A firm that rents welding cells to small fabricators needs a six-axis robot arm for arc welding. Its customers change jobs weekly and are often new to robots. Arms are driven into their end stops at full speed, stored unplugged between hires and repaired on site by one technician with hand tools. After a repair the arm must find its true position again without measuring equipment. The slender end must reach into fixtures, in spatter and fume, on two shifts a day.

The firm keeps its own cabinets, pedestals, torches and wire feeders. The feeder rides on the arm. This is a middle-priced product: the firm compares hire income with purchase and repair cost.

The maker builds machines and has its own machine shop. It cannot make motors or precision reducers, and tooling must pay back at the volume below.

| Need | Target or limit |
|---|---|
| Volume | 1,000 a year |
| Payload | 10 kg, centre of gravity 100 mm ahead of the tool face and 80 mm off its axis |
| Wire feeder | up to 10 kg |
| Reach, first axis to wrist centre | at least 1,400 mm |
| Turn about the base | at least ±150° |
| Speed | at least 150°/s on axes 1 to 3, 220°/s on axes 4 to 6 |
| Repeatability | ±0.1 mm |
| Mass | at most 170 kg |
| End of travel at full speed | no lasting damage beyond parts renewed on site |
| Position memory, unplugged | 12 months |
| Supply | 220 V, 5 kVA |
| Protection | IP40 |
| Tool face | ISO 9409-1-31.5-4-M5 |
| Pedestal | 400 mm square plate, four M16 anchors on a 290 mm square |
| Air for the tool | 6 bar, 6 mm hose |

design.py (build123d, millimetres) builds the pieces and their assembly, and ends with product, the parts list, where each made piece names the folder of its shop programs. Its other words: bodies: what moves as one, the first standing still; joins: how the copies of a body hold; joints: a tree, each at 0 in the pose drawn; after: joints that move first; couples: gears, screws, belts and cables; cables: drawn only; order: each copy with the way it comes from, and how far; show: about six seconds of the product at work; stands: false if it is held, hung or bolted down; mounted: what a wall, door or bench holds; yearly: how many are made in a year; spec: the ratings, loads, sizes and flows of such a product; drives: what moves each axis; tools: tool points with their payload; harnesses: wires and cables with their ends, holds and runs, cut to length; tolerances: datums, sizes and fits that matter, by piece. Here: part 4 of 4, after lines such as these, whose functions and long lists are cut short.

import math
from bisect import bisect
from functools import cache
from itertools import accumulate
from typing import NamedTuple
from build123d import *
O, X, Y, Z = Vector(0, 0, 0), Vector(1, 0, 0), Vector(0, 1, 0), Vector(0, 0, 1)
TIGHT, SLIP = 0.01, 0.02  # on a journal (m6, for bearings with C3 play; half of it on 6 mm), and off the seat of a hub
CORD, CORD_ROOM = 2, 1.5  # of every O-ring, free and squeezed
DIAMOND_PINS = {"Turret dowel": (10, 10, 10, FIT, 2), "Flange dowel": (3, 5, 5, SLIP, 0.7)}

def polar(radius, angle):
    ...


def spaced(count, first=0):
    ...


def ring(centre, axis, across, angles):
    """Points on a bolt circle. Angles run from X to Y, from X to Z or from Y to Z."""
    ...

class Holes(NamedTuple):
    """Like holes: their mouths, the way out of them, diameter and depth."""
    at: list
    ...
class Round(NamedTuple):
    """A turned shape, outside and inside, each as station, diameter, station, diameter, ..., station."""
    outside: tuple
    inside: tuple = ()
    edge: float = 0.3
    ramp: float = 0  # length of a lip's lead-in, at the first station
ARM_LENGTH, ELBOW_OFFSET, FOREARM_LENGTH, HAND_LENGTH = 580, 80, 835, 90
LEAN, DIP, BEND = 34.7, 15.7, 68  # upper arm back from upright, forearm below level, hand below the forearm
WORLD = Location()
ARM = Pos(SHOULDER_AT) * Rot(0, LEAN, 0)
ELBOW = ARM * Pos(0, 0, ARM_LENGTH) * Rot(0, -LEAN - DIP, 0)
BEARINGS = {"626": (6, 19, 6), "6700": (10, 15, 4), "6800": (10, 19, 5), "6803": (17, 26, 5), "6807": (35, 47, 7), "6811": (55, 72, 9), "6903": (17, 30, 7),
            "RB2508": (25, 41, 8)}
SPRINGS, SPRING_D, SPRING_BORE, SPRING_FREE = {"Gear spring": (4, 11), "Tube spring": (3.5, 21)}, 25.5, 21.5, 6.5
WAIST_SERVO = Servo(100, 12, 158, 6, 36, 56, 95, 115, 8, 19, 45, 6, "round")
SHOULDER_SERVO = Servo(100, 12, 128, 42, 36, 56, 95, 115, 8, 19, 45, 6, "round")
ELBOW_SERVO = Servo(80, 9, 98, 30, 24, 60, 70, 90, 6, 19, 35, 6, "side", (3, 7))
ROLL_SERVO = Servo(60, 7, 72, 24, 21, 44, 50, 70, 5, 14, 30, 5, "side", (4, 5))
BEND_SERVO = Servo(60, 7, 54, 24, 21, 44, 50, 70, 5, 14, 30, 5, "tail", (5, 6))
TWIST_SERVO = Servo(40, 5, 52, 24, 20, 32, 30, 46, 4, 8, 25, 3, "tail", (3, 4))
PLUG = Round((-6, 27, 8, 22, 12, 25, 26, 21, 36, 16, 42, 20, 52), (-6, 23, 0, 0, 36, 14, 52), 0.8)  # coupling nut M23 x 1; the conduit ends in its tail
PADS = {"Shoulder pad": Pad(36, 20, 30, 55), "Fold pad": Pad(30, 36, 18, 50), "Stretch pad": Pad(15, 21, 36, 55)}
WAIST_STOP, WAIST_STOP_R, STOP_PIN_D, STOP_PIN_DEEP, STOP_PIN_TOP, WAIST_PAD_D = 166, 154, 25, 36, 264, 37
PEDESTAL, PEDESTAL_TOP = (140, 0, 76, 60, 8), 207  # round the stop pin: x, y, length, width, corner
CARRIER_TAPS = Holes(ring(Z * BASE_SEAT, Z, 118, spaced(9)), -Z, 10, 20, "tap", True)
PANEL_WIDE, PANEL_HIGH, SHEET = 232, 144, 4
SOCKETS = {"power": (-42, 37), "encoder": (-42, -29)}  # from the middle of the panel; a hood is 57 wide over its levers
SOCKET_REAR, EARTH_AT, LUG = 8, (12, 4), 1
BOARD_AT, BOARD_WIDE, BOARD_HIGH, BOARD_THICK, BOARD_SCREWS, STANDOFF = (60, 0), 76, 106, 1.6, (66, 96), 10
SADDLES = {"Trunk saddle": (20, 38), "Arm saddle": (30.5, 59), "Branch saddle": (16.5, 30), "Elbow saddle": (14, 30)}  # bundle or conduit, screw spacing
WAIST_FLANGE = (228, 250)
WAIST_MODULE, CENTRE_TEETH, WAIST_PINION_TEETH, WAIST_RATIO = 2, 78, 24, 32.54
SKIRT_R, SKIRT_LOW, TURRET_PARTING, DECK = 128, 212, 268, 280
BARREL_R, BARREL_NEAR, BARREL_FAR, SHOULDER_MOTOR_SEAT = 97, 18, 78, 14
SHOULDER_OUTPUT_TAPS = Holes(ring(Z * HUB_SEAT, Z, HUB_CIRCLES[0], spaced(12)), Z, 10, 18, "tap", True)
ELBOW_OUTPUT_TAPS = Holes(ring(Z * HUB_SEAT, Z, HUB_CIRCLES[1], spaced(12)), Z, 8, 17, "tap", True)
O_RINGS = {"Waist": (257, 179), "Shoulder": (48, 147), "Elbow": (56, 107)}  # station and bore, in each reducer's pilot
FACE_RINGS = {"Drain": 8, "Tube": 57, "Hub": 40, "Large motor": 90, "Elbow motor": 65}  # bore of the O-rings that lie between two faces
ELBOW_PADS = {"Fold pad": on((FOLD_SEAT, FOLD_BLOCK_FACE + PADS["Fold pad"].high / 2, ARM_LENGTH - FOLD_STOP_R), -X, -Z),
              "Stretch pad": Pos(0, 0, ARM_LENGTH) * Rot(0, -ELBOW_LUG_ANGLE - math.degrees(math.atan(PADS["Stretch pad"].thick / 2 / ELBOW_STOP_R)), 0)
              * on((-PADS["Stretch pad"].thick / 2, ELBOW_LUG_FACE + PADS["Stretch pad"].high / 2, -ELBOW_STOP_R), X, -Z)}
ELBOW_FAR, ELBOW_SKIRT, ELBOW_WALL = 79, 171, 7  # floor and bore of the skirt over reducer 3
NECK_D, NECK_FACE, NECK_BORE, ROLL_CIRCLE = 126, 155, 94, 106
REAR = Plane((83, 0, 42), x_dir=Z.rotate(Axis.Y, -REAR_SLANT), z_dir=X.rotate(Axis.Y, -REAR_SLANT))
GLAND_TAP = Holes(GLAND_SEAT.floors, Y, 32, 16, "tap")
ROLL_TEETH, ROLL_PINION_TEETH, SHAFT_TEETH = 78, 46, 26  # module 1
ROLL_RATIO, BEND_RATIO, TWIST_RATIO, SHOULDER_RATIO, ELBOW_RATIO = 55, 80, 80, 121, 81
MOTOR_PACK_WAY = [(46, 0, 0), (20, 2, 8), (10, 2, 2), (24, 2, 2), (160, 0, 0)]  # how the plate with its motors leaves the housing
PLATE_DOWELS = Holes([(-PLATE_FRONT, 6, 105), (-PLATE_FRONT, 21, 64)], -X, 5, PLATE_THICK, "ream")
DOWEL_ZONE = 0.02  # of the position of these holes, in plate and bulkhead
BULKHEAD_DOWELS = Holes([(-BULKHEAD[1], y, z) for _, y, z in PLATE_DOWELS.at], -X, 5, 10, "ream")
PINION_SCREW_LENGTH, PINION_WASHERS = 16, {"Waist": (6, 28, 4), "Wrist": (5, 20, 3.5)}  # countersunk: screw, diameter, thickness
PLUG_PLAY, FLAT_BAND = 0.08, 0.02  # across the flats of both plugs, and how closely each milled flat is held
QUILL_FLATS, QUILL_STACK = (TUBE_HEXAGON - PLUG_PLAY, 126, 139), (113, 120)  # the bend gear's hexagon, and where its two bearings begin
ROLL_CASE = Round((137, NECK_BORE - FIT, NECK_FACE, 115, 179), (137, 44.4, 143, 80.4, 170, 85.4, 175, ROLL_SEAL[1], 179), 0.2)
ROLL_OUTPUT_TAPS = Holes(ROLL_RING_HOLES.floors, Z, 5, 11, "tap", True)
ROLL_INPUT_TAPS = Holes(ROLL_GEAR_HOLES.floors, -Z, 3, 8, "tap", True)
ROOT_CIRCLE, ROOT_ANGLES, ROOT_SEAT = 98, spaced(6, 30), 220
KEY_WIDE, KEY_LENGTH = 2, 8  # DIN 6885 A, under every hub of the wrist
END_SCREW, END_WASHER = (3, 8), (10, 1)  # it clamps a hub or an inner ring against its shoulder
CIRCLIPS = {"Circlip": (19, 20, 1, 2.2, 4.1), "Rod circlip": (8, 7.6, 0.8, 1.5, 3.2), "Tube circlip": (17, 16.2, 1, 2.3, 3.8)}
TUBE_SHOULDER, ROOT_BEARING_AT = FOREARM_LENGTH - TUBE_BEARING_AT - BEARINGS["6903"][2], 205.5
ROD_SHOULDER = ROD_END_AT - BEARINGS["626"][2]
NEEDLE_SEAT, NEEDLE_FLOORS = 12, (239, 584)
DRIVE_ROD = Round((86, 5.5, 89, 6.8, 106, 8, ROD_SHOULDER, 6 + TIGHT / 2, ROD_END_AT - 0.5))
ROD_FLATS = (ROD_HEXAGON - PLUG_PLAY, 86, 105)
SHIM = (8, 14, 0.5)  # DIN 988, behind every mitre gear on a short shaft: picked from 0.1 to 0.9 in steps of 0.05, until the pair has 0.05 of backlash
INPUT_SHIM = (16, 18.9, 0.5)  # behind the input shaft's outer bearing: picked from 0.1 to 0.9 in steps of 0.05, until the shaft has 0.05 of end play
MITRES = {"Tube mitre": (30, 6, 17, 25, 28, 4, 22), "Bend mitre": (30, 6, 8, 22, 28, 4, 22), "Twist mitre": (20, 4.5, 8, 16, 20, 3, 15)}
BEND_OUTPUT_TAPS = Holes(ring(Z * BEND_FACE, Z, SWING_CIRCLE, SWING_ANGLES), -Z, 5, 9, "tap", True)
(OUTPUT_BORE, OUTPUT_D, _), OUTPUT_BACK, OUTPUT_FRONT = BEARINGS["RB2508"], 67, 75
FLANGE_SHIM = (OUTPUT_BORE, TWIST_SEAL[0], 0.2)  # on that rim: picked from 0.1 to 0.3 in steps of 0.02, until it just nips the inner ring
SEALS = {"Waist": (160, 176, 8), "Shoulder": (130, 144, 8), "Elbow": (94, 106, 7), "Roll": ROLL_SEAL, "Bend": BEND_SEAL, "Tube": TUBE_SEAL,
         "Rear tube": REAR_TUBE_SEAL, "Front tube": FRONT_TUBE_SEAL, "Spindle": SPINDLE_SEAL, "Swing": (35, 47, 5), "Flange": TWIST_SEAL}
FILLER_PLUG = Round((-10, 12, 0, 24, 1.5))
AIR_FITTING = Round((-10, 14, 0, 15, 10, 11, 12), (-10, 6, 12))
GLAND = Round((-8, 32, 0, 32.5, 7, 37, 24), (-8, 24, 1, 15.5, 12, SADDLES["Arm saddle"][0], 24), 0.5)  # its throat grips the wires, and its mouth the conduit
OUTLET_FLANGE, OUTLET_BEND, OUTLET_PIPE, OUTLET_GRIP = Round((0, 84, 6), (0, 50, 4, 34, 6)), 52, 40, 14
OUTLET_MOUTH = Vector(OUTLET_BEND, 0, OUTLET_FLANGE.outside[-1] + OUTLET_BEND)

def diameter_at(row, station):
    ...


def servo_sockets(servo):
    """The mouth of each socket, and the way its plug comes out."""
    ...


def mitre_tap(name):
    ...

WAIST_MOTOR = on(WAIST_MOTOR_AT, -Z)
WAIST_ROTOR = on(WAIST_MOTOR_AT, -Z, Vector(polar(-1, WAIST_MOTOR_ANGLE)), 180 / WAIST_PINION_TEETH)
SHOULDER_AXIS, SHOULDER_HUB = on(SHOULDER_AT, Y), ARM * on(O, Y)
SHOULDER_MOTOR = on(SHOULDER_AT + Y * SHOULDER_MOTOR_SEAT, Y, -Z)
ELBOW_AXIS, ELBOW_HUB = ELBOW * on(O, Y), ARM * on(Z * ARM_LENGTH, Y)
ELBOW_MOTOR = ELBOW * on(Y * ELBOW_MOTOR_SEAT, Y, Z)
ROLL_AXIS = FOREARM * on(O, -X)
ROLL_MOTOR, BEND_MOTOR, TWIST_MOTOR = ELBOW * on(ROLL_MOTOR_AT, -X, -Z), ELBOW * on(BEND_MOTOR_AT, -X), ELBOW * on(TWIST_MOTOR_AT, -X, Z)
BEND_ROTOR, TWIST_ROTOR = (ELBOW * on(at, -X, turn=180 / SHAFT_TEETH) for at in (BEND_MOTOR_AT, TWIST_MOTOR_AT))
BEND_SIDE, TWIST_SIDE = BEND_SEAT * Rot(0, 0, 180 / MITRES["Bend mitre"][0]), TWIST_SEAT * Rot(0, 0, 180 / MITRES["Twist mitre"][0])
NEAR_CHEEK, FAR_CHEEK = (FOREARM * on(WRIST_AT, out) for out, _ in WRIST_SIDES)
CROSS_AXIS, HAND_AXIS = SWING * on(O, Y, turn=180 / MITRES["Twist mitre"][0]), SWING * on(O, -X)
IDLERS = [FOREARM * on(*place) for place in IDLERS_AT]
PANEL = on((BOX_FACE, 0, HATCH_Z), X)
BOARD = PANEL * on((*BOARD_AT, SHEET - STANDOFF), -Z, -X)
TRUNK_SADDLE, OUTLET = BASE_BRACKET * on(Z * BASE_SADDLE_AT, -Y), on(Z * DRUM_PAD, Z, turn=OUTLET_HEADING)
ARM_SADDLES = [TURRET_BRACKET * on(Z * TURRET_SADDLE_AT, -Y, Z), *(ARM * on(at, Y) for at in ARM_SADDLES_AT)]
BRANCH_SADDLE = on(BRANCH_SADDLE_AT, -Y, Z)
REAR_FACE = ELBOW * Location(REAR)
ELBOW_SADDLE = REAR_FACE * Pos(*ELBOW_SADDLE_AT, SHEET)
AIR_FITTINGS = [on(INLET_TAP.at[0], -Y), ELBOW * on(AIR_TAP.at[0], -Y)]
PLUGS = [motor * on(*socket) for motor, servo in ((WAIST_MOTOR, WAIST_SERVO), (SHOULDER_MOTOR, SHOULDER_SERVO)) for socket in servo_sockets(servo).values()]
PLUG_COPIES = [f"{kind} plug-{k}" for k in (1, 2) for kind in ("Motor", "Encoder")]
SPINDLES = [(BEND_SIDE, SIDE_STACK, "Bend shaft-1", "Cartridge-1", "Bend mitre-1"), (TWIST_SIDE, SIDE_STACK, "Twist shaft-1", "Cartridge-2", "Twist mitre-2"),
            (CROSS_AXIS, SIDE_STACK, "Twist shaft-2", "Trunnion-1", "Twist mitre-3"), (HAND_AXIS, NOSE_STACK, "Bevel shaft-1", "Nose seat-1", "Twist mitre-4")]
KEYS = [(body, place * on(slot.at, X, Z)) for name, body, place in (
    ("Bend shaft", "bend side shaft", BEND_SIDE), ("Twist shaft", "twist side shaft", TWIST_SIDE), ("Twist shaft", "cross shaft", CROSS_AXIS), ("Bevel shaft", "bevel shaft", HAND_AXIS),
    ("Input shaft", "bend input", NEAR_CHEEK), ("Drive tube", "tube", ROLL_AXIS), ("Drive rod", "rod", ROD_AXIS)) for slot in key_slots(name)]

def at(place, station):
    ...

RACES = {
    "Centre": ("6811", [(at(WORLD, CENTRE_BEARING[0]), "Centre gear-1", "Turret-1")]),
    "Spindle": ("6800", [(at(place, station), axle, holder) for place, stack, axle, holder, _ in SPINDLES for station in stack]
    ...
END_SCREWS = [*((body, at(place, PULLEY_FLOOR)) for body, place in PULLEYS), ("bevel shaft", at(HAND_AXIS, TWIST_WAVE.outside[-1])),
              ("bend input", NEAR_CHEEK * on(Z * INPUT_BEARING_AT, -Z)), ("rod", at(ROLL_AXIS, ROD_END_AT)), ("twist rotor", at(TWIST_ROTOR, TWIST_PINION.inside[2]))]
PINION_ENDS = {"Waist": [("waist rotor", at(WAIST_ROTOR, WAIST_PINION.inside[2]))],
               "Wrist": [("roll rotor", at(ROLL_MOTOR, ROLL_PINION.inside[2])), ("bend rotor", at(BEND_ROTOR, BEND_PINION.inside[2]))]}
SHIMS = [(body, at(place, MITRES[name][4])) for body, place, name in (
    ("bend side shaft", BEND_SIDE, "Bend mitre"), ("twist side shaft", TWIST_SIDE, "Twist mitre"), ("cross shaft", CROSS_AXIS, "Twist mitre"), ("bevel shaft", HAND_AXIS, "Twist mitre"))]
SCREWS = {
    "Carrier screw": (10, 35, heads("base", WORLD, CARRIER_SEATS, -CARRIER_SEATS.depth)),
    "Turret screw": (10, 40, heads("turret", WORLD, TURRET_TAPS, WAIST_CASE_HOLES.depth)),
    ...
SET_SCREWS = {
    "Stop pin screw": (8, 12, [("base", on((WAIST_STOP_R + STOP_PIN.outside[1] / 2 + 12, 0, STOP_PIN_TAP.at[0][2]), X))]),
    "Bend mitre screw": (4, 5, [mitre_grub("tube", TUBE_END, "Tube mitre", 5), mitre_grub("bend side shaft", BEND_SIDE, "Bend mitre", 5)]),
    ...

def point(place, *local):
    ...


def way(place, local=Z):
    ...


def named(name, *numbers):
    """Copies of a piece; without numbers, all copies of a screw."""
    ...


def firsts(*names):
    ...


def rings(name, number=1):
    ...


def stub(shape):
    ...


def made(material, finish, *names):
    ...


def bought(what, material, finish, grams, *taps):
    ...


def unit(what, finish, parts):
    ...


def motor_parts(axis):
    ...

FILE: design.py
RED = "#c4212f paint"
BRIGHT_SCREWS = [f"{name} screw" for name in ("Large motor", "Root", "Wrist cover", "Side dome", "Rear dome", "Arm cover", "Panel", "Socket", "Bracket", "Saddle", "Board", "Earth", "Conduit",
                                                "Elbow bracket", "Twist case")]
# axis: servo, place, watts, rated torque in N m, rated amps, grams of case and rotor
MOTORS = {"Waist": (WAIST_SERVO, WAIST_MOTOR, 1500, 4.8, 8.2, 4300, 1400), "Shoulder": (SHOULDER_SERVO, SHOULDER_MOTOR, 2000, 6.4, 11.3, 5200, 1400),
          "Elbow": (ELBOW_SERVO, ELBOW_MOTOR, 1000, 3.2, 5.7, 2600, 700), "Roll": (ROLL_SERVO, ROLL_MOTOR, 400, 1.27, 2.8, 1200, 300),
          "Bend": (BEND_SERVO, BEND_MOTOR, 200, 0.64, 1.5, 920, 230), "Twist": (TWIST_SERVO, TWIST_MOTOR, 100, 0.32, 1.1, 480, 90)}
BEARING_GRAMS = {"626": 8, "6700": 1.8, "6800": 5.4, "6803": 8, "6807": 28, "6811": 80, "6903": 17, "RB2508": 50}
BEARING_SEALS = {"6803": "-2RZ"}  # greased for life: the tube's rear bearing and the idlers run in dry rooms
RING_SHARES = {"inner": 0.25, "outer": 0.75}

PIECES = {
    **made("ductile iron", RED, "Base", "Turret", "Upper arm"),
    **made("aluminium A356", RED, "Elbow housing", "Forearm", "Swing housing"),
    **made("ABS", "black plastic", "Side dome", "Rear dome"),
    **made("aluminium A380", "black paint", "Wrist cover"),
    **made("rubber NBR", "black rubber", "Wrist gasket"),
    **made("aluminium 5052-H32", RED, "Base lid", "Shoulder cap", "Elbow cap", "Arm cover"),
    **made("steel DC01", "zinc steel", "Connector panel", "Base bracket", "Turret bracket", "Elbow bracket"),
    **made("mild steel S235", "blackened steel", "Stop pin"),
    **made("acetal (POM)", "white plastic", "Tube liner"),
    **made("aluminium 6061-T6", "aluminium", "Motor plate", "Driving pulley", "Driven pulley", "Rod seat", "Root seat"),
    **made("steel C45", "black paint", "Roll ring"),
    **made("steel C45", "blackened steel", "Cartridge", "Trunnion", "Input cap", "Nose seat", "Spacer", "Eccentric", "Spline ring", "Thrust sleeve", "Cup washer"),
    **made("steel C45", "steel", "Cable tube", "Drive tube", "Bend shaft", "Twist shaft", "Bevel shaft", "Input shaft"),
    **made("hardened shaft steel", "steel", "Drive rod"),  # ground h6 as sold: the needles run on it
    **made("alloy steel 42CrMo4", "blackened steel", "Tool flange", "Twist case", "Output ring"),
    **made("alloy steel 42CrMo4", "steel", "Waist pinion", "Roll pinion", "Bend pinion", "Twist pinion", "Twist gear", "Bend gear", "Roll gear", "Seal sleeve"),
    **made("FR4", "green plastic", "Battery board"),
    **{name: part for axis in MOTORS for name, part in motor_parts(axis).items()},
    **unit("hollow cycloidal reducer RV-50C 32.54:1 with main bearings and centre gear", "steel",
           {"Waist case": (5600,), "Waist carrier": (9000, CARRIER_TAPS), "Centre gear": (2700,)}),
    **unit("cycloidal reducer RV-60N 121:1 with main bearings and input gear", "steel",
           {"Shoulder case": (2900,), "Shoulder output": (6000, SHOULDER_OUTPUT_TAPS), "Shoulder input gear": (280,)}),
    **unit("cycloidal reducer RV-25N 81:1 with main bearings and input gear", "steel",
           {"Elbow case": (1400,), "Elbow output": (2400, ELBOW_OUTPUT_TAPS), "Elbow input gear": (180,)}),
    **unit("hollow cycloidal bearing reducer size 115, 55:1, for 130 N m, with sealed roller bearing for 550 N m of tilt", "steel",
           {"Roll case": (1300,), "Roll output": (1300, ROLL_OUTPUT_TAPS), "Roll input shaft": (350, ROLL_INPUT_TAPS)}),
    **unit("flat strain wave reducer CSD-20-80-2UH, with crossed-roller bearing and seal", "steel",
           {"Bend case": (260,), "Bend flexspline": (265, BEND_OUTPUT_TAPS), "Bend wave generator": (125,)}),
    **unit("strain wave reducer set CSG-14-80-2A", "steel", {"Twist circular spline": (42,), "Twist flexspline": (18,), "Twist wave generator": (35,)}),
    **{name: bought(f"hardened mitre gear module 1, {teeth} teeth, bore {bore} with keyway", "case-hardening steel 16MnCr5", "steel", grams, mitre_tap(name))
       for (name, (teeth, _, bore, *_)), grams in zip(MITRES.items(), (38, 48, 16))},
    "Bend belt": bought("toothed belt HTD 335-5M-9", "rubber CR", "black rubber", 11),
    "Twist belt": bought("toothed belt HTD 280-5M-9", "rubber CR", "black rubber", 9),
    **{f"{name} seal": bought("rotary shaft seal {} x {} x {}".format(*size) + ", sold with the reducer" * (name in MOTORS), "rubber NBR", "black rubber", round(size[1] * size[2] / 32))
       for name, size in SEALS.items()},
    **{f"{name} O-ring": {"bought": f"ORING {bore}x{CORD}", "material": "rubber NBR"} for name, (_, bore) in O_RINGS.items()},
    **{f"{name} O-ring": {"bought": f"ORING {bore}x{CORD}", "material": "rubber NBR"} for name, bore in FACE_RINGS.items()},
    **{f"{name} {which} ring": bought(("ball bearing {} C3" if code.isdigit() else "crossed-roller bearing {}").format(code + BEARING_SEALS.get(code, "")) + ", {} x {} x {}".format(*BEARINGS[code]),
                                      "bearing steel 100Cr6", "steel", round(share * BEARING_GRAMS[code], 2)) for name, (code, _) in RACES.items() for which, share in RING_SHARES.items()},
    **{name: bought(f"crest-to-crest wave spring {SPRING_D} x {SPRING_BORE}, free length {SPRING_FREE}, {rate} N/mm", "spring steel", "steel", 2) for name, (_, rate) in SPRINGS.items()},
    "Shim": bought("shim washer DIN 988 {} x {} x {}, picked to suit".format(*SHIM), "spring steel", "steel", 0.4),
    **{name: bought("bearing shim ring {} x {} x {}, picked to suit".format(*size), "spring steel", "steel", grams)
       for name, size, grams in (("Input shim", INPUT_SHIM, 0.3), ("Flange shim", FLANGE_SHIM, 0.2))},
    **{f"{name} pinion washer": bought(f"countersunk end washer {d} x {thick} for M{size}", "steel C45", "blackened steel", round(d * d * thick / 200)) for name, (size, d, thick) in PINION_WASHERS.items()},
    **{f"{name} pinion screw": {"bought": f"ISO10642 M{size}x{PINION_SCREW_LENGTH}", "finish": "blackened steel"} for name, (size, *_) in PINION_WASHERS.items()},
    "Needle bearing": bought("sealed drawn-cup needle bearing HK0812-2RS", "bearing steel 100Cr6", "steel", 3),
    **{name: {"bought": f"ISO4762 M{size}x{length}", "finish": "zinc steel" if name in BRIGHT_SCREWS else "blackened steel"} for name, (size, length, _) in SCREWS.items()},
    **{name: {"bought": f"ISO4026 M{size}x{length}"} for name, (size, length, _) in SET_SCREWS.items()},
    "Idler": bought("ball bearing 6803{} C3, {} x {} x {}".format(BEARING_SEALS["6803"], *BEARINGS["6803"]), "bearing steel 100Cr6", "steel", BEARING_GRAMS["6803"]),
    "Earth nut": {"bought": "ISO4032 M5"},
    "Standoff": {"bought": f"STANDOFF M3x{STANDOFF}"}, "Plate dowel": {"bought": "ISO2338 5x12"}, "Root dowel": {"bought": "ISO2338 5x12"},
    **{name: bought(f"hardened diamond locating pin, press-fit shank {d + TIGHT:g} x {shank}, head {d - play:g} x {head}", "tool steel O1", "steel", round(d * d * (shank + head) / 200, 1))
       for name, (d, shank, head, play, _) in DIAMOND_PINS.items()},
    **{name: bought(f"circlip DIN {471 + (groove > d)} {d} x {thick}", "spring steel", "blackened steel", round(d / 22, 1)) | {"flexible": True}
       for name, (d, groove, thick, *_) in CIRCLIPS.items()},
    "Key": bought(f"parallel key DIN 6885 A {KEY_WIDE} x {KEY_WIDE} x {KEY_LENGTH}", "steel C45", "steel", 0.25),
    "End screw": bought("socket cap screw M{} x {} with captive washer {} x {}".format(*END_SCREW, *END_WASHER), "bolt steel 23MnB4", "blackened steel", 1.3)
                 | {"threads": stub(Round((END_WASHER[1] - END_SCREW[1], END_SCREW[0], 0)))},
    **{name: bought("polyurethane stop pad {} x {} x {}, {} Shore D, with a steel foot".format(*pad), "TPU", "black rubber", round(math.prod(pad[:3]) / 700)) for name, pad in PADS.items()},
    "Waist pad": bought(f"polyurethane sleeve {WAIST_PAD_D} x {STOP_PIN_TOP - PEDESTAL_TOP} for a pin of {STOP_PIN_D}, 55 Shore D", "TPU", "black rubber", 40),
    "End cap": bought("sealing end cap VK 19 x 6", "rubber NBR", "black rubber", 2),
    "Filler plug": bought("hexagon filler plug M12 with seal", "PA6-GF30", "black plastic", 6) | {"threads": stub(FILLER_PLUG)},
    "Gland": bought("two-part conduit gland M32 x 1.5 for conduit 23, with cable clamp", "PA6", "black plastic", 28) | {"threads": stub(GLAND)},
    "Air fitting": bought("push-in bulkhead union for 6 mm hose, M14 x 1", "brass CW617N", "chrome", 25) | {"threads": stub(AIR_FITTING)},
    **{name: bought(f"circular {what}, with conduit clamp", "aluminium A380", "#45473a paint", 60, Holes([Z * PLUG.inside[0]], -Z, PLUG.inside[1], 6, "tap"))
       for name, what in (("Motor plug", "power plug M23, 5 pins and leading earth, 630 V"), ("Encoder plug", "signal plug M23, 12 pins, screened"))},
    "Power socket": bought("heavy-duty bulkhead socket 16 B, 40 pins and earth, 500 V 16 A", "aluminium A380", "grey paint", 260),
    "Encoder socket": bought("heavy-duty bulkhead socket 16 B, 40 gold pins, coded, screened", "aluminium A380", "grey paint", 250),
    **{name: bought(f"saddle clamp for a bundle or conduit of {d} mm", "PA6", "black plastic", 4) for name, (d, _) in SADDLES.items()},
    "Conduit elbow": bought("two-part flanged conduit elbow 90 degrees for conduit 29, with gasket and cable clamp", "PA6", "black plastic", 70),
    "Tube bush": bought("rounded end bush for a tube of 40 bore", "PA6", "black plastic", 16)}

BODIES = {
    "base": firsts("Base"),
    "turret": firsts("Turret", "Turret dowel", "Waist case", "Waist O-ring", "Waist seal", "Tube seal", "Waist motor", "Turret bracket", "Shoulder motor", "Shoulder case",
                     "Shoulder O-ring", "Shoulder seal", "Branch saddle", "Arm saddle", "Conduit elbow")
              + [copy for name in ("Motor plug", "Encoder plug", "Shoulder pad", "Large motor O-ring") for copy in named(name, 1, 2)],
    "upper arm": firsts("Upper arm", "Shoulder output", "Elbow output", "Shoulder cap", "Elbow cap", "Arm cover", *ELBOW_PADS) + named("Arm saddle", 2, 3) + named("Hub O-ring", 1, 2),
    "elbow": firsts("Elbow housing", "Elbow case", "Elbow O-ring", "Elbow seal", "Elbow motor", "Elbow motor O-ring", "Side dome", "Rear dome", "Filler plug", "Motor plate", "Roll motor",
                    "Bend motor", "Twist motor", "Roll case", "Roll seal", "Gland", "Elbow bracket", "Elbow saddle") + named("Plate dowel", 1, 2) + ["Air fitting-2"],
    "forearm": firsts("Forearm", "Roll output", "Roll ring", "Root dowel", "Rear tube seal", "Front tube seal", "Root seat", "Rod seat", "End cap", "Bend belt", "Twist belt",
                      "Bend case", "Bend seal", "Input cap", "Input shim", "Trunnion", "Tube spring")
               + [copy for name in ("Cartridge", "Eccentric", "Wrist gasket", "Wrist cover") for copy in named(name, 1, 2)]
               + named("Idler", 1, 2, 3, 4) + named("Spindle seal", 1, 2, 3, 4) + named("Circlip", 1, 2, 3, 5),
    "swing": firsts("Swing housing", "Bend flexspline", "Swing seal", "Nose seat", "Twist circular spline", "Spline ring", "Twist case", "Thrust sleeve", "Flange seal") + ["Circlip-4"],
    "flange": firsts("Tool flange", "Twist flexspline", "Flange dowel", "Cup washer", "Output ring", "Flange shim"),
    "centre gear": firsts("Centre gear"), "waist rotor": firsts("Waist rotor", "Waist pinion"),
    "shoulder rotor": firsts("Shoulder rotor", "Shoulder input gear"), "elbow rotor": firsts("Elbow rotor", "Elbow input gear"),
    "roll input": firsts("Roll input shaft", "Roll gear", "Gear spring"), "roll rotor": firsts("Roll rotor", "Roll pinion"),
    "bend input": firsts("Input shaft", "Bend wave generator") + ["Driven pulley-2"], "bend side shaft": firsts("Bend shaft", "Bend mitre", "Driving pulley"),
    "tube": firsts("Drive tube", "Bend gear", "Tube mitre", "Tube circlip", "Seal sleeve") + named("Spacer", 1, 2) + named("Needle bearing", 1, 2), "bend rotor": firsts("Bend rotor", "Bend pinion"),
    "bevel shaft": firsts("Bevel shaft", "Twist wave generator") + ["Twist mitre-4"], "cross shaft": ["Twist shaft-2", "Twist mitre-3", "Driven pulley-1"],
    "twist side shaft": ["Twist shaft-1", "Twist mitre-2", "Driving pulley-2"],
    "rod": firsts("Drive rod", "Twist mitre", "Twist gear", "Rod circlip"), "twist rotor": firsts("Twist rotor", "Twist pinion")}
for name, copies in {**{name: row[2] for name, row in (SCREWS | SET_SCREWS).items()}, "Key": KEYS, "End screw": END_SCREWS, "Shim": SHIMS,
                     **{f"{name} pinion {part}": ends for name, ends in PINION_ENDS.items() for part in ("washer", "screw")}}.items():
    for number, (body, _) in enumerate(copies, 1):
        BODIES[body].append(f"{name}-{number}")
BEARING_SEATS = {race: holder for name, (_, copies) in RACES.items() for number, (_, *holders) in enumerate(copies, 1) for race, holder in zip(rings(name, number), holders)}
for copies in BODIES.values():
    copies += [race for race, holder in BEARING_SEATS.items() if holder in copies]

SPINDLE_SEATS = [holder for *_, holder, _ in SPINDLES]
# Bearings are pressed on at the bench, and the ring that is left slides into its seat
JOINS = [*([race, holder, "press"] for race, holder in BEARING_SEATS.items() if ("outer" if "Swing" in race else "inner") in race),
         *([f"{name} seal-1", f"{name} case-1", "press"] for name in SEALS if name in MOTORS),
         *([f"{name}-1", f"{holder}-1", "press"] for name, holder in (
             ("Tube seal", "Turret"), ("Rear tube seal", "Roll ring"), ("Front tube seal", "Forearm"), ("Swing seal", "Swing housing"), ("End cap", "Rod seat"), ("Root seat", "Forearm"),
             ("Tube bush", "Cable tube"), ("Turret dowel", "Waist case"), ("Root dowel", "Roll ring"), ("Flange dowel", "Tool flange"),
             ("Tube liner", "Cable tube"), ("Seal sleeve", "Drive tube"), ("Flange seal", "Twist case"), ("Waist pad", "Stop pin"))),
         *([f"Spindle seal-{k}", holder, "press"] for k, holder in enumerate([*SPINDLE_SEATS[:3], "Input cap-1"], 1)),
         *([copy, "Connector panel-1", "press"] for copy in named("Standoff", 1, 2, 3, 4)),
         *([copy, "Motor plate-1", "press"] for copy in named("Plate dowel", 1, 2)), *([copy, "Drive tube-1", "press"] for copy in named("Needle bearing", 1, 2)),
         *([f"Idler-{k}", f"Eccentric-{(k + 1) // 2}", "press"] for k in (1, 2, 3, 4)),
         *([f"Circlip-{k}", holder, "snap"] for k, holder in enumerate([*SPINDLE_SEATS, "Rod seat-1"], 1)),
         ["Tube circlip-1", "Drive tube-1", "snap"], ["Rod circlip-1", "Drive rod-1", "snap"]]


def hinge(name, holder, body, place, limits=None, drawn=0):
    """limits are counted from the home pose, and drawn is the angle at which the joint stands."""
    return {"name": name, "type": "hinge", "on": holder, "moves": body, "at": point(place), "axis": way(place)} | (
        {"range": [round(limit - drawn, 1) for limit in limits]} if limits else {})


JOINTS = [hinge("waist", "base", "turret", at(WORLD, WAIST_FLANGE[0]), (-165, 165)),
          hinge("shoulder", "turret", "upper arm", at(SHOULDER_AXIS, BARREL_FAR), (-95, 70), LEAN),
          hinge("elbow", "upper arm", "elbow", at(ELBOW_AXIS, ELBOW_FAR), (-80, 80), -LEAN - DIP),
          hinge("roll", "elbow", "forearm", at(ROLL_AXIS, ROLL_CASE.outside[-1]), (-180, 180)),
          hinge("bend", "forearm", "swing", FAR_CHEEK, (-115, 115), -BEND),
          hinge("twist", "swing", "flange", at(HAND_AXIS, OUTPUT_BACK), (-360, 360)),
          *(hinge(body, holder, body, place) for body, holder, place in (
              ("centre gear", "turret", at(WORLD, DECK)), ("waist rotor", "turret", WAIST_ROTOR), ("shoulder rotor", "turret", SHOULDER_MOTOR),
              ("elbow rotor", "elbow", ELBOW_MOTOR), ("roll input", "elbow", at(ROLL_AXIS, NECK_FACE)), ("roll rotor", "elbow", ROLL_MOTOR),
              ("bend input", "forearm", NEAR_CHEEK), ("bend side shaft", "forearm", BEND_SIDE), ("tube", "forearm", at(ROLL_AXIS, TUBE_SHOULDER)),
              ("bend rotor", "elbow", BEND_ROTOR), ("bevel shaft", "swing", HAND_AXIS), ("cross shaft", "swing", CROSS_AXIS),
              ("twist side shaft", "forearm", TWIST_SIDE), ("rod", "forearm", at(ROLL_AXIS, ROD_SHOULDER)), ("twist rotor", "elbow", TWIST_ROTOR)))]


def couple(follows, drive, ratio, first, second, **more):
    return {"follows": follows, "drive": drive, "ratio": ratio, "between": [first, second], **more}


# Axis 4 carries the nested shafts round with it, and axis 5 the last mitre pair: the controller adds these turns to motors 5 and 6.
COUPLES = [couple("centre gear", "waist", -WAIST_RATIO, "Centre gear-1", "Waist carrier-1", unit=True),
           couple("waist rotor", "centre gear", CENTRE_TEETH / WAIST_PINION_TEETH, "Waist pinion-1", "Centre gear-1"),
           couple("shoulder rotor", "shoulder", SHOULDER_RATIO, "Shoulder input gear-1", "Shoulder output-1", unit=True),
           couple("elbow rotor", "elbow", -ELBOW_RATIO, "Elbow input gear-1", "Elbow output-1", unit=True),
           couple("roll input", "roll", -ROLL_RATIO, "Roll input shaft-1", "Roll output-1", unit=True),
           couple("roll rotor", "roll input", -ROLL_TEETH / ROLL_PINION_TEETH, "Roll pinion-1", "Roll gear-1"),
           couple("bend input", "bend", BEND_RATIO, "Bend wave generator-1", "Bend flexspline-1", unit=True),
           {"follows": "bend side shaft", "drive": "bend input", "between": ["Driving pulley-1", "Driven pulley-2"], "belt": "Bend belt-1"},
           couple("tube", "bend side shaft", 1, "Tube mitre-1", "Bend mitre-1"),
           couple("bend rotor", "tube", -1, "Bend pinion-1", "Bend gear-1"),
           couple("bevel shaft", "twist", -TWIST_RATIO, "Twist wave generator-1", "Twist flexspline-1", unit=True),
           couple("cross shaft", "bevel shaft", -1, "Twist mitre-3", "Twist mitre-4"),
           {"follows": "twist side shaft", "drive": "cross shaft", "between": ["Driving pulley-2", "Driven pulley-1"], "belt": "Twist belt-1"},
           couple("rod", "twist side shaft", 1, "Twist mitre-1", "Twist mitre-2"),
           couple("twist rotor", "rod", -1, "Twist pinion-1", "Twist gear-1")]
# At the joint, within what motor and reducer give: lasting and peak torque in N m, degrees a second.
DRIVES = [{"joint": axis.lower(), "by": firsts(f"{axis} motor", f"{axis} rotor"), "rated": rated, "peak": peak, "speed": speed, "brake": True, **more}
          for axis, rated, peak, speed, more in (("Waist", 400, 1150, 190, {}), ("Shoulder", 600, 1500, 173, {}), ("Elbow", 205, 610, 223, {}), ("Roll", 51, 127, 250, {}),
                                                 ("Bend", 24, 51, 270, {"with": "roll"}), ("Twist", 11, 30, 336, {"with": "bend"}))]


def put(copies, place=None, local=Z, travel=60):
    """A step: the copies come from a direction of a place."""
    step = {"put": [copies] if isinstance(copies, str) else copies}
    return step | {"from": way(place, local), "travel": travel} if place else step


def put_along(copy, place, *moves):
    return {"put": [copy], "path": [way(place, Vector(move)) for move in moves]}


def fasten(name, *numbers):
    """Screws go in along their own axis."""
    _, length, copies = SCREWS.get(name) or SET_SCREWS[name]
    return put(named(name, *numbers), copies[numbers[0] - 1 if numbers else 0][1], Z, length + 40)


def group(name, *work):
    return {"group": name, "steps": list(work)}


def key_in(number):
    return put(f"Key-{number}", KEYS[number - 1][1], Z, 20)


def end_screw_in(number):
    return put(f"End screw-{number}", END_SCREWS[number - 1][1])


def spindle_group(k, name, screw, *last):
    place, _, axle, holder, gear = SPINDLES[k - 1]
    sealed = [put(f"Spindle seal-{k}", place, -Z)] if holder != "Nose seat-1" else []
    return [group(f"{name} with bearings", put(axle), put(rings("Spindle", 2 * k - 1), place, -Z), put(rings("Spindle", 2 * k), place)),
            group(name, put(holder), *sealed, put(f"@{name} with bearings", place, -Z), put(f"Circlip-{k}", place, -Z),
                  put(f"Shim-{k}", place, -Z), put_along(f"Key-{2 * k - 1}", KEYS[2 * k - 2][1], Z * 4, -X * 30), put(gear, place, -Z), screw, key_in(2 * k), *last)]


def pinion_end(name, number=1):
    return [put(f"{name} pinion {part}-{number}", PINION_ENDS[name][number - 1][1]) for part in ("washer", "screw")]


def motor_group(axis, place, *last):
    return group(f"{axis.lower()} motor", put(firsts(f"{axis} motor", f"{axis} rotor")), put(f"{axis} pinion-1", place), *last)


def reducer_group(axis, place, out, *parts):
    return group(f"{axis.lower()} reducer", put(firsts(f"{axis} case", *parts)), put(f"{axis} seal-1", place, out), put(f"{axis} O-ring-1", place, -out, 100))


def pad_steps(first, *copies):
    return [step for k, copy in enumerate(copies, first) for step in (put(copy, SCREWS["Pad screw"][2][k - 1][1], Z, 40), fasten("Pad screw", k))]


# Screws have a dry locking patch, which does not craze the domes, and grease plugs go in with sealant.
# The bare joints round the gear rooms of elbow and wrist take liquid gasket.
ORDER = [
    # the centre gear comes loose with its reducer, and stands on the anvil while its bearing is pressed on
    group("centre gear", put("Centre gear-1"), put(rings("Centre"), WORLD)),
    # the turret is screwed to reducer 1 upside down, and both go onto the base
    reducer_group("Waist", WORLD, -Z, "Waist carrier"),
    group("turret", put("@waist reducer"), put("@centre gear", WORLD), put("Turret dowel-1", WORLD, Z, 100), put("Turret-1", WORLD, Z, 150), fasten("Turret screw")),
    put("Base-1"), put("Stop pin-1", WORLD), fasten("Stop pin screw"), put("Waist pad-1", WORLD, Z, 80), fasten("Grease plug", 8), put("Air fitting-1", WORLD, -Y),
    group("cable tube", put("Cable tube-1"), put("Tube liner-1", WORLD, Z, 140)),
    put("@cable tube", WORLD), put(firsts("Tube O-ring", "Drain O-ring"), WORLD, Z, 150), put("@turret", WORLD, Z, 150), fasten("Carrier screw") | {"travel": 230},
    put("Tube bush-1", WORLD, -Z, 220), put("Tube seal-1", WORLD), put("Turret bracket-1", WORLD, Y), fasten("Bracket screw", 3, 4),
    reducer_group("Shoulder", SHOULDER_AXIS, Z, "Shoulder output", "Shoulder input gear"), put("@shoulder reducer", WORLD, Y, 160), fasten("Shoulder case screw"),
    put("Large motor O-ring-1", WORLD), put("Large motor O-ring-2", WORLD, -Y, 20),
    put(firsts("Shoulder motor", "Shoulder rotor"), WORLD, -Y, 100), fasten("Large motor screw", 5, 6, 7, 8), fasten("Shoulder gear screw"),
    motor_group("Waist", WAIST_ROTOR, *pinion_end("Waist")), put("@waist motor", WORLD, Z, 300), fasten("Large motor screw", 1, 2, 3, 4),
    *pad_steps(1, *named("Shoulder pad", 1, 2)),
    group("upper arm", put("Upper arm-1"), put(named("Hub O-ring", 1, 2), WORLD, -Y), *pad_steps(3, *firsts(*ELBOW_PADS))),
    put("@upper arm", WORLD, Y, 120), fasten("Shoulder hub screw"), *(fasten("Grease plug", k) for k in (1, 2, 3)),
    # the elbow with its four motors
    motor_group("Roll", ROLL_MOTOR, *pinion_end("Wrist")), motor_group("Bend", BEND_ROTOR, *pinion_end("Wrist", 2)), motor_group("Twist", TWIST_ROTOR, end_screw_in(8)),
    group("twist gear", put("Twist gear-1"), put(rings("Small", 1), ELBOW, X), put(rings("Small", 2), ELBOW, -X)),
    group("bend gear", put("Bend gear-1"), put(rings("Rear tube", 1), ELBOW, -X), put("Spacer-1", ELBOW, -X), put(rings("Rear tube", 2), ELBOW, -X)),
    group("motor pack", put("Motor plate-1"), put(named("Plate dowel", 1, 2), ELBOW, -X),
          put("@twist motor", ELBOW, X), fasten("Twist motor screw"), put("@bend motor", ELBOW, X, 150), put("@roll motor", ELBOW, X, 160), fasten("Wrist motor screw")),
    reducer_group("Elbow", ELBOW_AXIS, Z, "Elbow output", "Elbow input gear"),
    group("elbow", put("Elbow housing-1"), put_along("@motor pack", ELBOW, *MOTOR_PACK_WAY), fasten("Plate screw") | {"travel": 90},
          put("@elbow reducer", ELBOW, Y), fasten("Elbow case screw"), fasten("Grease plug", 7), put("Elbow motor O-ring-1", ELBOW, -Y, 120),
          put(firsts("Elbow motor", "Elbow rotor"), ELBOW, -Y, 150), fasten("Elbow motor screw") | {"travel": 180},
          fasten("Elbow gear screw"), put("Elbow bracket-1", REAR_FACE), fasten("Elbow bracket screw")),
    put("@elbow", ELBOW, -Y), fasten("Elbow hub screw"), fasten("Grease plug", 4),
    put("@twist gear", ELBOW, -X, 90), put("@bend gear", ELBOW, -X, 90),
    # reducer 4 slides over the bend gear's bearings; its input is turned until its gear finds the pinion
    group("roll unit", put(firsts("Roll case", "Roll output", "Roll input shaft")), put("Roll seal-1", ELBOW, -X), put("Roll gear-1", ELBOW, X), fasten("Roll gear screw"),
          put("Gear spring-1", ELBOW, X)),
    group("ring", put("Roll ring-1"), put(firsts("Rear tube seal", "Root dowel"), ELBOW, -X)),
    put("@roll unit", ELBOW, -X, 90), fasten("Roll case screw"), put("@ring", ELBOW, -X), fasten("Roll ring screw"), put("Filler plug-1", ELBOW, -Y), fasten("Grease plug", 9),
    # the shafts of the wrist, each complete with its bearings and hubs
    group("tube", put("Drive tube-1"), put("Needle bearing-1", ELBOW, X, 130), put("Needle bearing-2", ELBOW, -X, 130), put("Seal sleeve-1", ELBOW, -X),
          put(rings("Front tube"), ELBOW, -X), put("Spacer-2", ELBOW, -X), key_in(11), put("Tube mitre-1", ELBOW, -X), fasten("Bend mitre screw", 1)),
    group("rod seat", put("Rod seat-1"), put(rings("End", 1), ELBOW, -X), put("Circlip-5", ELBOW, -X)),
    group("rod", put("Drive rod-1"), put("Rod circlip-1", ELBOW, -X), key_in(12), put("Twist mitre-1", ELBOW, -X), fasten("Twist mitre screw", 1),
          put("@rod seat", ELBOW, -X), end_screw_in(7), put("End cap-1", ELBOW, -X)),
    *spindle_group(1, "bend side shaft", fasten("Bend mitre screw", 2), put("Driving pulley-1", BEND_SIDE), end_screw_in(1)),
    *spindle_group(2, "twist side shaft", fasten("Twist mitre screw", 2), put("Driving pulley-2", TWIST_SIDE), end_screw_in(2)),
    *spindle_group(3, "cross shaft", fasten("Twist mitre screw", 3), put("Driven pulley-1", CROSS_AXIS), end_screw_in(3)),
    *spindle_group(4, "bevel shaft", fasten("Twist mitre screw", 4), put("Twist wave generator-1", HAND_AXIS), end_screw_in(5)),
    group("input shaft", put("Input shaft-1"), put(rings("Spindle", 9), NEAR_CHEEK), key_in(9), put("Bend wave generator-1", NEAR_CHEEK, -Z),
          put(rings("End", 2), NEAR_CHEEK, -Z), end_screw_in(6)),
    group("input cap", put("Input cap-1"), put("Spindle seal-4", NEAR_CHEEK, -Z), put("Input shim-1", NEAR_CHEEK, -Z)),
    group("bend unit", put(firsts("Bend case", "Bend flexspline")), put("Bend seal-1", NEAR_CHEEK, -Z)),
    group("output ring", put("Output ring-1"), put("Flange shim-1", HAND_AXIS)),
    group("output", put("Twist case-1"), put(rings("Flange"), HAND_AXIS, -Z), put("Flange seal-1", HAND_AXIS), put("Tool flange-1", HAND_AXIS),
          *(put(copy, HAND_AXIS, -Z) for copy in ("Flange dowel-1", "@output ring", *firsts("Thrust sleeve", "Twist flexspline", "Cup washer"))), fasten("Tool flange screw")),
    # the cup slides between wave generator and circular spline while the bevel shaft is turned
    group("hand", put("Swing housing-1"), put("@bevel shaft", HAND_AXIS), put("Twist circular spline-1", HAND_AXIS), put("Spline ring-1", HAND_AXIS), fasten("Nose screw"),
          put("@output", HAND_AXIS), fasten("Twist case screw")),
    *(group(f"idler {k}", put(f"Eccentric-{k}"), put(f"Idler-{2 * k - 1}", place), put(f"Idler-{2 * k}", place)) for k, place in enumerate(IDLERS, 1)),
    # forearm and wrist are built and run in on the bench; the forearm stands upright while the tube is lowered through its seal
    group("forearm", put("Forearm-1"), put("Root seat-1", ELBOW, X), put("Front tube seal-1", ELBOW, -X, 220), put("@tube", ELBOW, -X, 780),
          put("Tube spring-1", ELBOW, X, 100), put(rings("Rear tube", 3), ELBOW, X, 100), put("Tube circlip-1", ELBOW, X, 100), put("@rod", ELBOW, -X, 810), fasten("Throat screw"),
          put("@bend side shaft", BEND_SIDE), fasten("Cartridge screw", 1, 2, 3), put("@twist side shaft", TWIST_SIDE), fasten("Cartridge screw", 4, 5, 6), fasten("Grease plug", 5, 6),
          put("@hand", ELBOW, -X, 100), put("@bend unit", NEAR_CHEEK), fasten("Swing screw") | {"travel": 90},
          put("@input shaft", NEAR_CHEEK), put("@input cap", NEAR_CHEEK), fasten("Bend case screw"), key_in(10), put("Driven pulley-2", NEAR_CHEEK), end_screw_in(4),
          put(rings("Swing"), FAR_CHEEK), put("Swing seal-1", FAR_CHEEK), put("@cross shaft", FAR_CHEEK), fasten("Trunnion screw"),
          # each endless belt is hooked behind the outer flange and slid slack onto the other pulley, before its idler goes on
          {"put": ["Bend belt-1"], "in_place": "wound"}, {"put": ["Twist belt-1"], "in_place": "wound"},
          *(step for k, place in enumerate(IDLERS, 1) for step in (
              put(f"@idler {k}", place), fasten("Idler screw", k),
              put(f"Wrist gasket-{k}", place), put(f"Wrist cover-{k}", place), fasten("Wrist cover screw", *range(6 * k - 5, 6 * k + 1))))),
    # its two hexagons plug into their gears one after the other, as the hand is rocked
    put("@forearm", ELBOW, -X, 140), *(put_along(copy, place, Z * 70, Vector(polar(60, angle))) for copy, (_, place), angle
                                       in zip(named("Root screw"), SCREWS["Root screw"][2], ROOT_ANGLES)),
    # electrics and covers
    group("panel", put("Connector panel-1"), put(named("Standoff", 1, 2, 3, 4), PANEL), put("Base bracket-1", PANEL, -Z), fasten("Bracket screw", 1, 2),
          put("Trunk saddle-1", WORLD, -Z), fasten("Saddle screw", 1, 2), fasten("Earth screw"), put("Earth nut-1", PANEL, -Z),
          put(firsts("Power socket", "Encoder socket"), PANEL), fasten("Socket screw"), put("Battery board-1", BOARD, Z, 130), fasten("Board screw")),
    put(firsts("Shoulder cap", "Elbow cap", "Arm cover"), WORLD, Y), fasten("Arm cover screw"),
    *(put(copy, place, Z, 20) for copy, place in zip(PLUG_COPIES, PLUGS)),
    put("@panel", PANEL, Z, 140), fasten("Panel screw"), put("Base lid-1", WORLD, -Z), fasten("Base lid screw"),
    put("Air fitting-2", ELBOW, -Y), put("Gland-1", ELBOW, Y), put("Conduit elbow-1", WORLD), fasten("Conduit screw", 1, 2, 3, 4) | {"travel": 220},
    put("Branch saddle-1", WORLD, -Y), fasten("Saddle screw", 5, 6), put("Elbow saddle-1", REAR_FACE), fasten("Saddle screw", 7, 8),
    put("Arm saddle-1", WORLD, -Z), fasten("Saddle screw", 3, 4), put(named("Arm saddle", 2, 3), WORLD, Y), fasten("Conduit screw", 5, 6, 7, 8),
    put("Side dome-1", WORLD, -Y, 100), fasten("Side dome screw"), put("Rear dome-1", ELBOW, REAR.z_dir), fasten("Rear dome screw")]


# ---- Wiring
# All supplies come from the cabinet, which takes 220 V at 5 kVA and is left out.
#   Motors: six servo drives on a 310 V bus, through the power socket; rated amps as in MOTORS, three times that for seconds.
#   Brakes: 24 V, 3 A in all, from each drive's brake output, through the power socket. They close without current.
#   Encoders: 5 V, 0.15 A each, and an RS-485 pair, through the encoder socket; 3.6 V, 40 uA each, from the battery board, which
#     joins each encoder's third pair at that socket. Every pair is twisted, under a screen of its own right to the motor's plug.
#   Earth: from the power socket to a splice, and from there to the stud on the panel and each motor.
#   Screens: on the encoder socket's frame, and on the shell or on pin 7 of each motor's plug.
#   Plugs: the M23 inserts for power and for signals do not mate; earth is on the power insert's leading contact, number 3.
#   Outside the castings all runs lie in two-part conduit of spatter-proof polyamide, which closes round the finished harness.
#   Stop: the buttons on cabinet and pendant open a two-channel safety relay, which cuts the drives and the brakes' 24 V.
PHASES = {"U": (1, "red"), "V": (2, "white"), "W": (6, "black")}  # pin at the motor, colour
SIGNALS = {"5V": "red", "0V": "black", "D+": "blue", "D-": "violet", "BAT": "orange", "GND": "grey"}
MOTOR_WIRES = ("AWG16", "2.5 mm2", "AWG18", "AWG22", "AWG22", "AWG22")


def end(on_copy, by, place, mouth=O, out=Z, **more):
    return {"on": on_copy, "by": by, "at": point(place, *mouth), "out": way(place, out), **more}


def held(name, number, place):
    return {"by": f"{name}-{number}", "at": point(place, 0, 0, SADDLES[name][0] / 2), "along": way(place, Y)}


def fork(place, where, along):
    return {"at": point(place, *where), "along": way(place, along)}


def run(place, *via, cover=None):
    return {"via": [point(place, *step) if isinstance(step, tuple) else step for step in via]} | ({"cover": cover} if cover else {})

ENDS = {**{kind: end("Connector panel-1", "heavy-duty 41", PANEL, (*where, SHEET - SOCKET_REAR), -Z, drawn=f"{kind.title()} socket-1", amps=16, keyed="coding pins")
           for kind, where in SOCKETS.items()},
        "battery": {"board": "Battery board-1", "ref": "J1"},
        "earth": end("Earth screw-1", "ring M5", PANEL, EARTH_AT, Y, row=way(PANEL, -Z)),
        "earth splice": {"by": "splice", **fork(WORLD, (146, 4, 112), Z)},
        **{f"air {k}": end(f"Air fitting-{k}", "fitting", place, Z * AIR_FITTING.outside[0], -Z) for k, place in enumerate(AIR_FITTINGS, 1)}}
WIRES = [["PE", "power.41", "earth splice.1", "2.5 mm2 flex green-yellow"], ["PE", "earth splice.1", "earth.1", "2.5 mm2 flex green-yellow"]]
CABLES = [{"kind": "black PU hose", "d": 6, "from": "air 1", "to": "air 2"}]
for k, (axis, (servo, place, _, _, amps, *_)) in enumerate(MOTORS.items()):
    power, encoder = f"{axis} power", f"{axis} encoder"
    for j, (name, (mouth, out)) in enumerate(zip((power, encoder), servo_sockets(servo).values())):
        if servo.ways:
            ENDS[name] = end(f"{axis} motor-1", f"{('Mini', 'Micro')[j]}-Fit 2x{servo.ways[j]}", place, mouth, out, row=way(place, Y))
        else:
            ENDS[name] = end(f"{axis} motor-1", ("M23 6", "M23 12")[j], PLUGS[2 * k + j], Z * PLUG.inside[-3], drawn=PLUG_COPIES[2 * k + j], fitted_in_place=True)
    size = f"{MOTOR_WIRES[k]} PTFE flex 600 V"
    WIRES += [*([f"{axis} {phase}", f"power.{5 * k + n}", f"{power}.{pin}", f"{size} {colour}", amps] for n, (phase, (pin, colour)) in enumerate(PHASES.items(), 1)),
              *([f"{axis} brake{pole}", f"power.{5 * k + pin}", f"{power}.{pin}", f"AWG24 PTFE flex 600 V {colour}", 0.5] for pin, pole, colour in ((4, "+", "brown"), (5, "-", "blue"))),
              ["PE", "earth splice.1", f"{power}.3", f"{size} green-yellow"],
              ["BAT", f"battery.{k + 1}", f"encoder.{6 * k + 5}", "AWG26 flex orange", 0.001], ["GND", f"battery.{k + 7}", f"encoder.{6 * k + 6}", "AWG26 flex grey", 0.001]]
    cores = [[f"{axis} " * (pin < 5) + net, str(6 * k + pin), str(pin), colour, 0.15] for pin, (net, colour) in enumerate(SIGNALS.items(), 1)]
    CABLES += [{"kind": "2x0.14 screened robot cable", "d": 2.8, "from": "encoder", "to": encoder, "cores": cores[n:n + 2]} for n in (0, 2, 4)]

HOLDS = {"base": held("Trunk saddle", 1, TRUNK_SADDLE), "branch": held("Branch saddle", 1, BRANCH_SADDLE),
         "outlet": {"by": "Conduit elbow-1", **fork(OUTLET, OUTLET_MOUTH + X * OUTLET_GRIP / 2, X)},
         **{name: held("Arm saddle", k, place) for k, (name, place) in enumerate(zip(("turret", "arm low", "arm high"), ARM_SADDLES), 1)},
         "gland": {"by": "Gland-1", **fork(ELBOW, Vector(GLAND_TAP.at[0]) + Y * 18, Y)}, "gland clamp": {"by": "Gland-1", **fork(ELBOW, Vector(GLAND_TAP.at[0]) + Y * 5, Y)},
         "elbow": held("Elbow saddle", 1, ELBOW_SADDLE),
         "panel fork": fork(WORLD, (94, -66, 72), X), "turret fork": fork(OUTLET, OUTLET_MOUTH + X * 32, X), "waist fork": fork(WORLD, (138, -62, 418), Vector(0, -0.6, 0.8)),
         "shoulder fork": fork(WORLD, (-66, -161, 298), X), "motor fork": fork(ELBOW, (26, -72, 58), Vector(0.6, 0.8, 0))}
ARM_CONDUIT, BRANCH_CONDUIT, PLUG_CONDUIT = "conduit 23", "conduit 12", "conduit 10"
RUNS = [run(WORLD, "power", 135, (145, -26, 112), (128, -45, 74), "panel fork", cover="ties"), run(WORLD, "encoder", 88, "panel fork", cover="ties"),
        run(WORLD, "battery", 170, "panel fork", cover="ties"), run(WORLD, "earth", 68, "earth splice"), run(WORLD, "earth splice", 105, "panel fork"),
        # the hose lies in a loop, so that the panel draws out for new cells
        run(WORLD, "air 1", 230, (98, -50, 38), (118, -16, 36), (142, -34, 44), "panel fork"), run(WORLD, "panel fork", 26, "base"),
        # the trunk rises in a free half turn, clear of lid and ledge, and twists in the lined tube; its thin pairs bear all of axis 1 in the tube's length
        run(WORLD, "base", 495, (10, -66, 72), (-35, -40, 85), (-25, -5, 120), (0, 0, 175), (0, 0, 330), point(OUTLET, 15, 0, 43), "outlet", cover="braid"),
        run(WORLD, "outlet", 25, "turret fork", cover="shrink"),
        run(WORLD, "turret fork", 170, (132, 25, 380), "waist fork", cover=BRANCH_CONDUIT),
        run(WORLD, "waist fork", 105, (120, -90, 456), "Waist power", cover=PLUG_CONDUIT), run(WORLD, "waist fork", 150, (126, -90, 495), "Waist encoder", cover=PLUG_CONDUIT),
        run(WORLD, "turret fork", 390, (130, 25, 362), (132, -50, 338), (100, -125, 312), (40, -159, 299), "branch", 40, "shoulder fork", cover=BRANCH_CONDUIT),
        run(WORLD, "shoulder fork", 175, (-150, -108, 290), "Shoulder power", cover=PLUG_CONDUIT),
        run(WORLD, "shoulder fork", 145, (-150, -170, 302), "Shoulder encoder", cover=PLUG_CONDUIT),
        run(WORLD, "turret fork", 318, (118, 105, 362), (88, 165, 322), (30, 187, 298), "turret", cover=ARM_CONDUIT),
        # axes 2 and 3 only bend the conduit, in loops that lie flat along the upper arm
        run(ARM, "turret", 455, [-130, 190, 305], (-20, 190, 0), "arm low", 222, "arm high", cover=ARM_CONDUIT),
        run(ELBOW, "arm high", 380, (0, 200, 0), (-20, 180, 100), "gland", cover=ARM_CONDUIT),
        run(ELBOW, "gland", 13, "gland clamp"), run(ELBOW, "gland clamp", 262, (-26, 39, 152), (-25, 0, 184), (-24, -38, 162), "air 2"),
        run(ELBOW, "gland clamp", 145, (0, 42, 120), (50, 42, 100), "elbow", cover="braid"), run(ELBOW, "elbow", 105, (52, -36, 74), "motor fork", cover="braid"),
        run(ELBOW, "motor fork", 65, (6, -98, 62), "Elbow power"), run(ELBOW, "motor fork", 78, (6, -104, 66), "Elbow encoder"),
        run(ELBOW, "elbow", 78, (50, -12, 84), (30, -4, 86), "Roll power"), run(ELBOW, "elbow", 140, (56, -18, 80), (38, -10, 82), "Roll encoder"),
        run(ELBOW, "elbow", 54, "Bend power"), run(ELBOW, "elbow", 64, "Bend encoder"),
        run(ELBOW, "elbow", 92, (62, -8, 104), (54, 14, 110), "Twist power"), run(ELBOW, "elbow", 145, (58, -18, 70), (52, 4, 62), (48, 24, 76), "Twist encoder")]


def held_flats(journal, flats, start, end):
    """The flats of a hexagon plug, measured from a journal (diameter, station)."""
    return {"general": "ISO 2768-mK", "datums": [[journal[0] / 2, 0, journal[1]]],
            "features": [{"at": point(WORLD, *p), "place": FLAT_BAND} for p in ring(Z * (start + end) / 2, Z, flats, spaced(6, 30))]}


def held_dowels(holes):
    """A pair of dowel holes, measured from the face on which the motor plate seats."""
    return {"general": "ISO 2768-mK", "datums": [point(WORLD, *(Vector(PLATE_DOWELS.at[0]) + Y * holes.d))],
            "features": [{"at": point(WORLD, *((Vector(mouth) + floor) / 2)), "d": holes.d, "size": "H7", "position": DOWEL_ZONE}
                         for mouth, floor in zip(holes.at, holes.floors)]}


TOLERANCES = {"Motor plate": held_dowels(PLATE_DOWELS), "Elbow housing": held_dowels(BULKHEAD_DOWELS),
              "Bend gear": held_flats((BEARINGS["6803"][0] + TIGHT, QUILL_STACK[1]), *QUILL_FLATS),
              "Drive rod": held_flats((diameter_at(DRIVE_ROD.outside, NEEDLE_FLOORS[0]), NEEDLE_FLOORS[0]), *ROD_FLATS)}

product = {
    "name": "Six-axis welding robot arm, 10 kg",
    "yearly": 1000,
    "pieces": PIECES, "bodies": BODIES, "joins": JOINS, "joints": JOINTS, "couples": COUPLES, "drives": DRIVES, "order": ORDER, "tolerances": TOLERANCES,
    "harnesses": [{"name": "Arm", "after": PLUG_COPIES[-1], "ends": ENDS, "holds": HOLDS, "runs": RUNS, "wires": WIRES, "cables": CABLES}],
    "tools": [{"on": "Tool flange-1", "at": point(HAND_AXIS, 0, 0, HAND_LENGTH), "payload_kg": 10}],
    "show": [{"move": {"waist": -35, "shoulder": -55, "elbow": 40, "roll": 25, "bend": 10, "twist": -40}, "seconds": 1.3},
             {"move": {"waist": 0, "shoulder": -40, "elbow": 20, "roll": 0, "bend": 15, "twist": 0}, "seconds": 1.1, "steady": True},
             {"move": {"waist": 35, "shoulder": -55, "elbow": 40, "roll": -25, "bend": 10, "twist": 40}, "seconds": 1.1, "steady": True},
             {"move": {"waist": 45, "shoulder": -60, "elbow": 45, "roll": -70, "bend": 130, "twist": 180}, "seconds": 0.9},
             {"move": {"waist": 45, "shoulder": -52, "elbow": 75, "roll": -100, "bend": 125, "twist": 230}, "seconds": 1.2, "steady": True},
             {"move": {"waist": 0, "shoulder": 0, "elbow": 0, "roll": 0, "bend": 0, "twist": 0}, "seconds": 1.2}],
    "stands": False, "mounted": ["Base-1"],
    "spec": {"grams": 150000, "volts": 220, "watts": 5000, "ip": 40, "mates": [["Tool flange-1", "PCD 31.5"], ["Base-1", "holes 290"]],
             "flows": [{"of": "air", "bar": 6, "bore": 4, **{mouth: point(place, 0, 0, 10) for mouth, place in zip(("in", "out"), AIR_FITTINGS)}}]}}
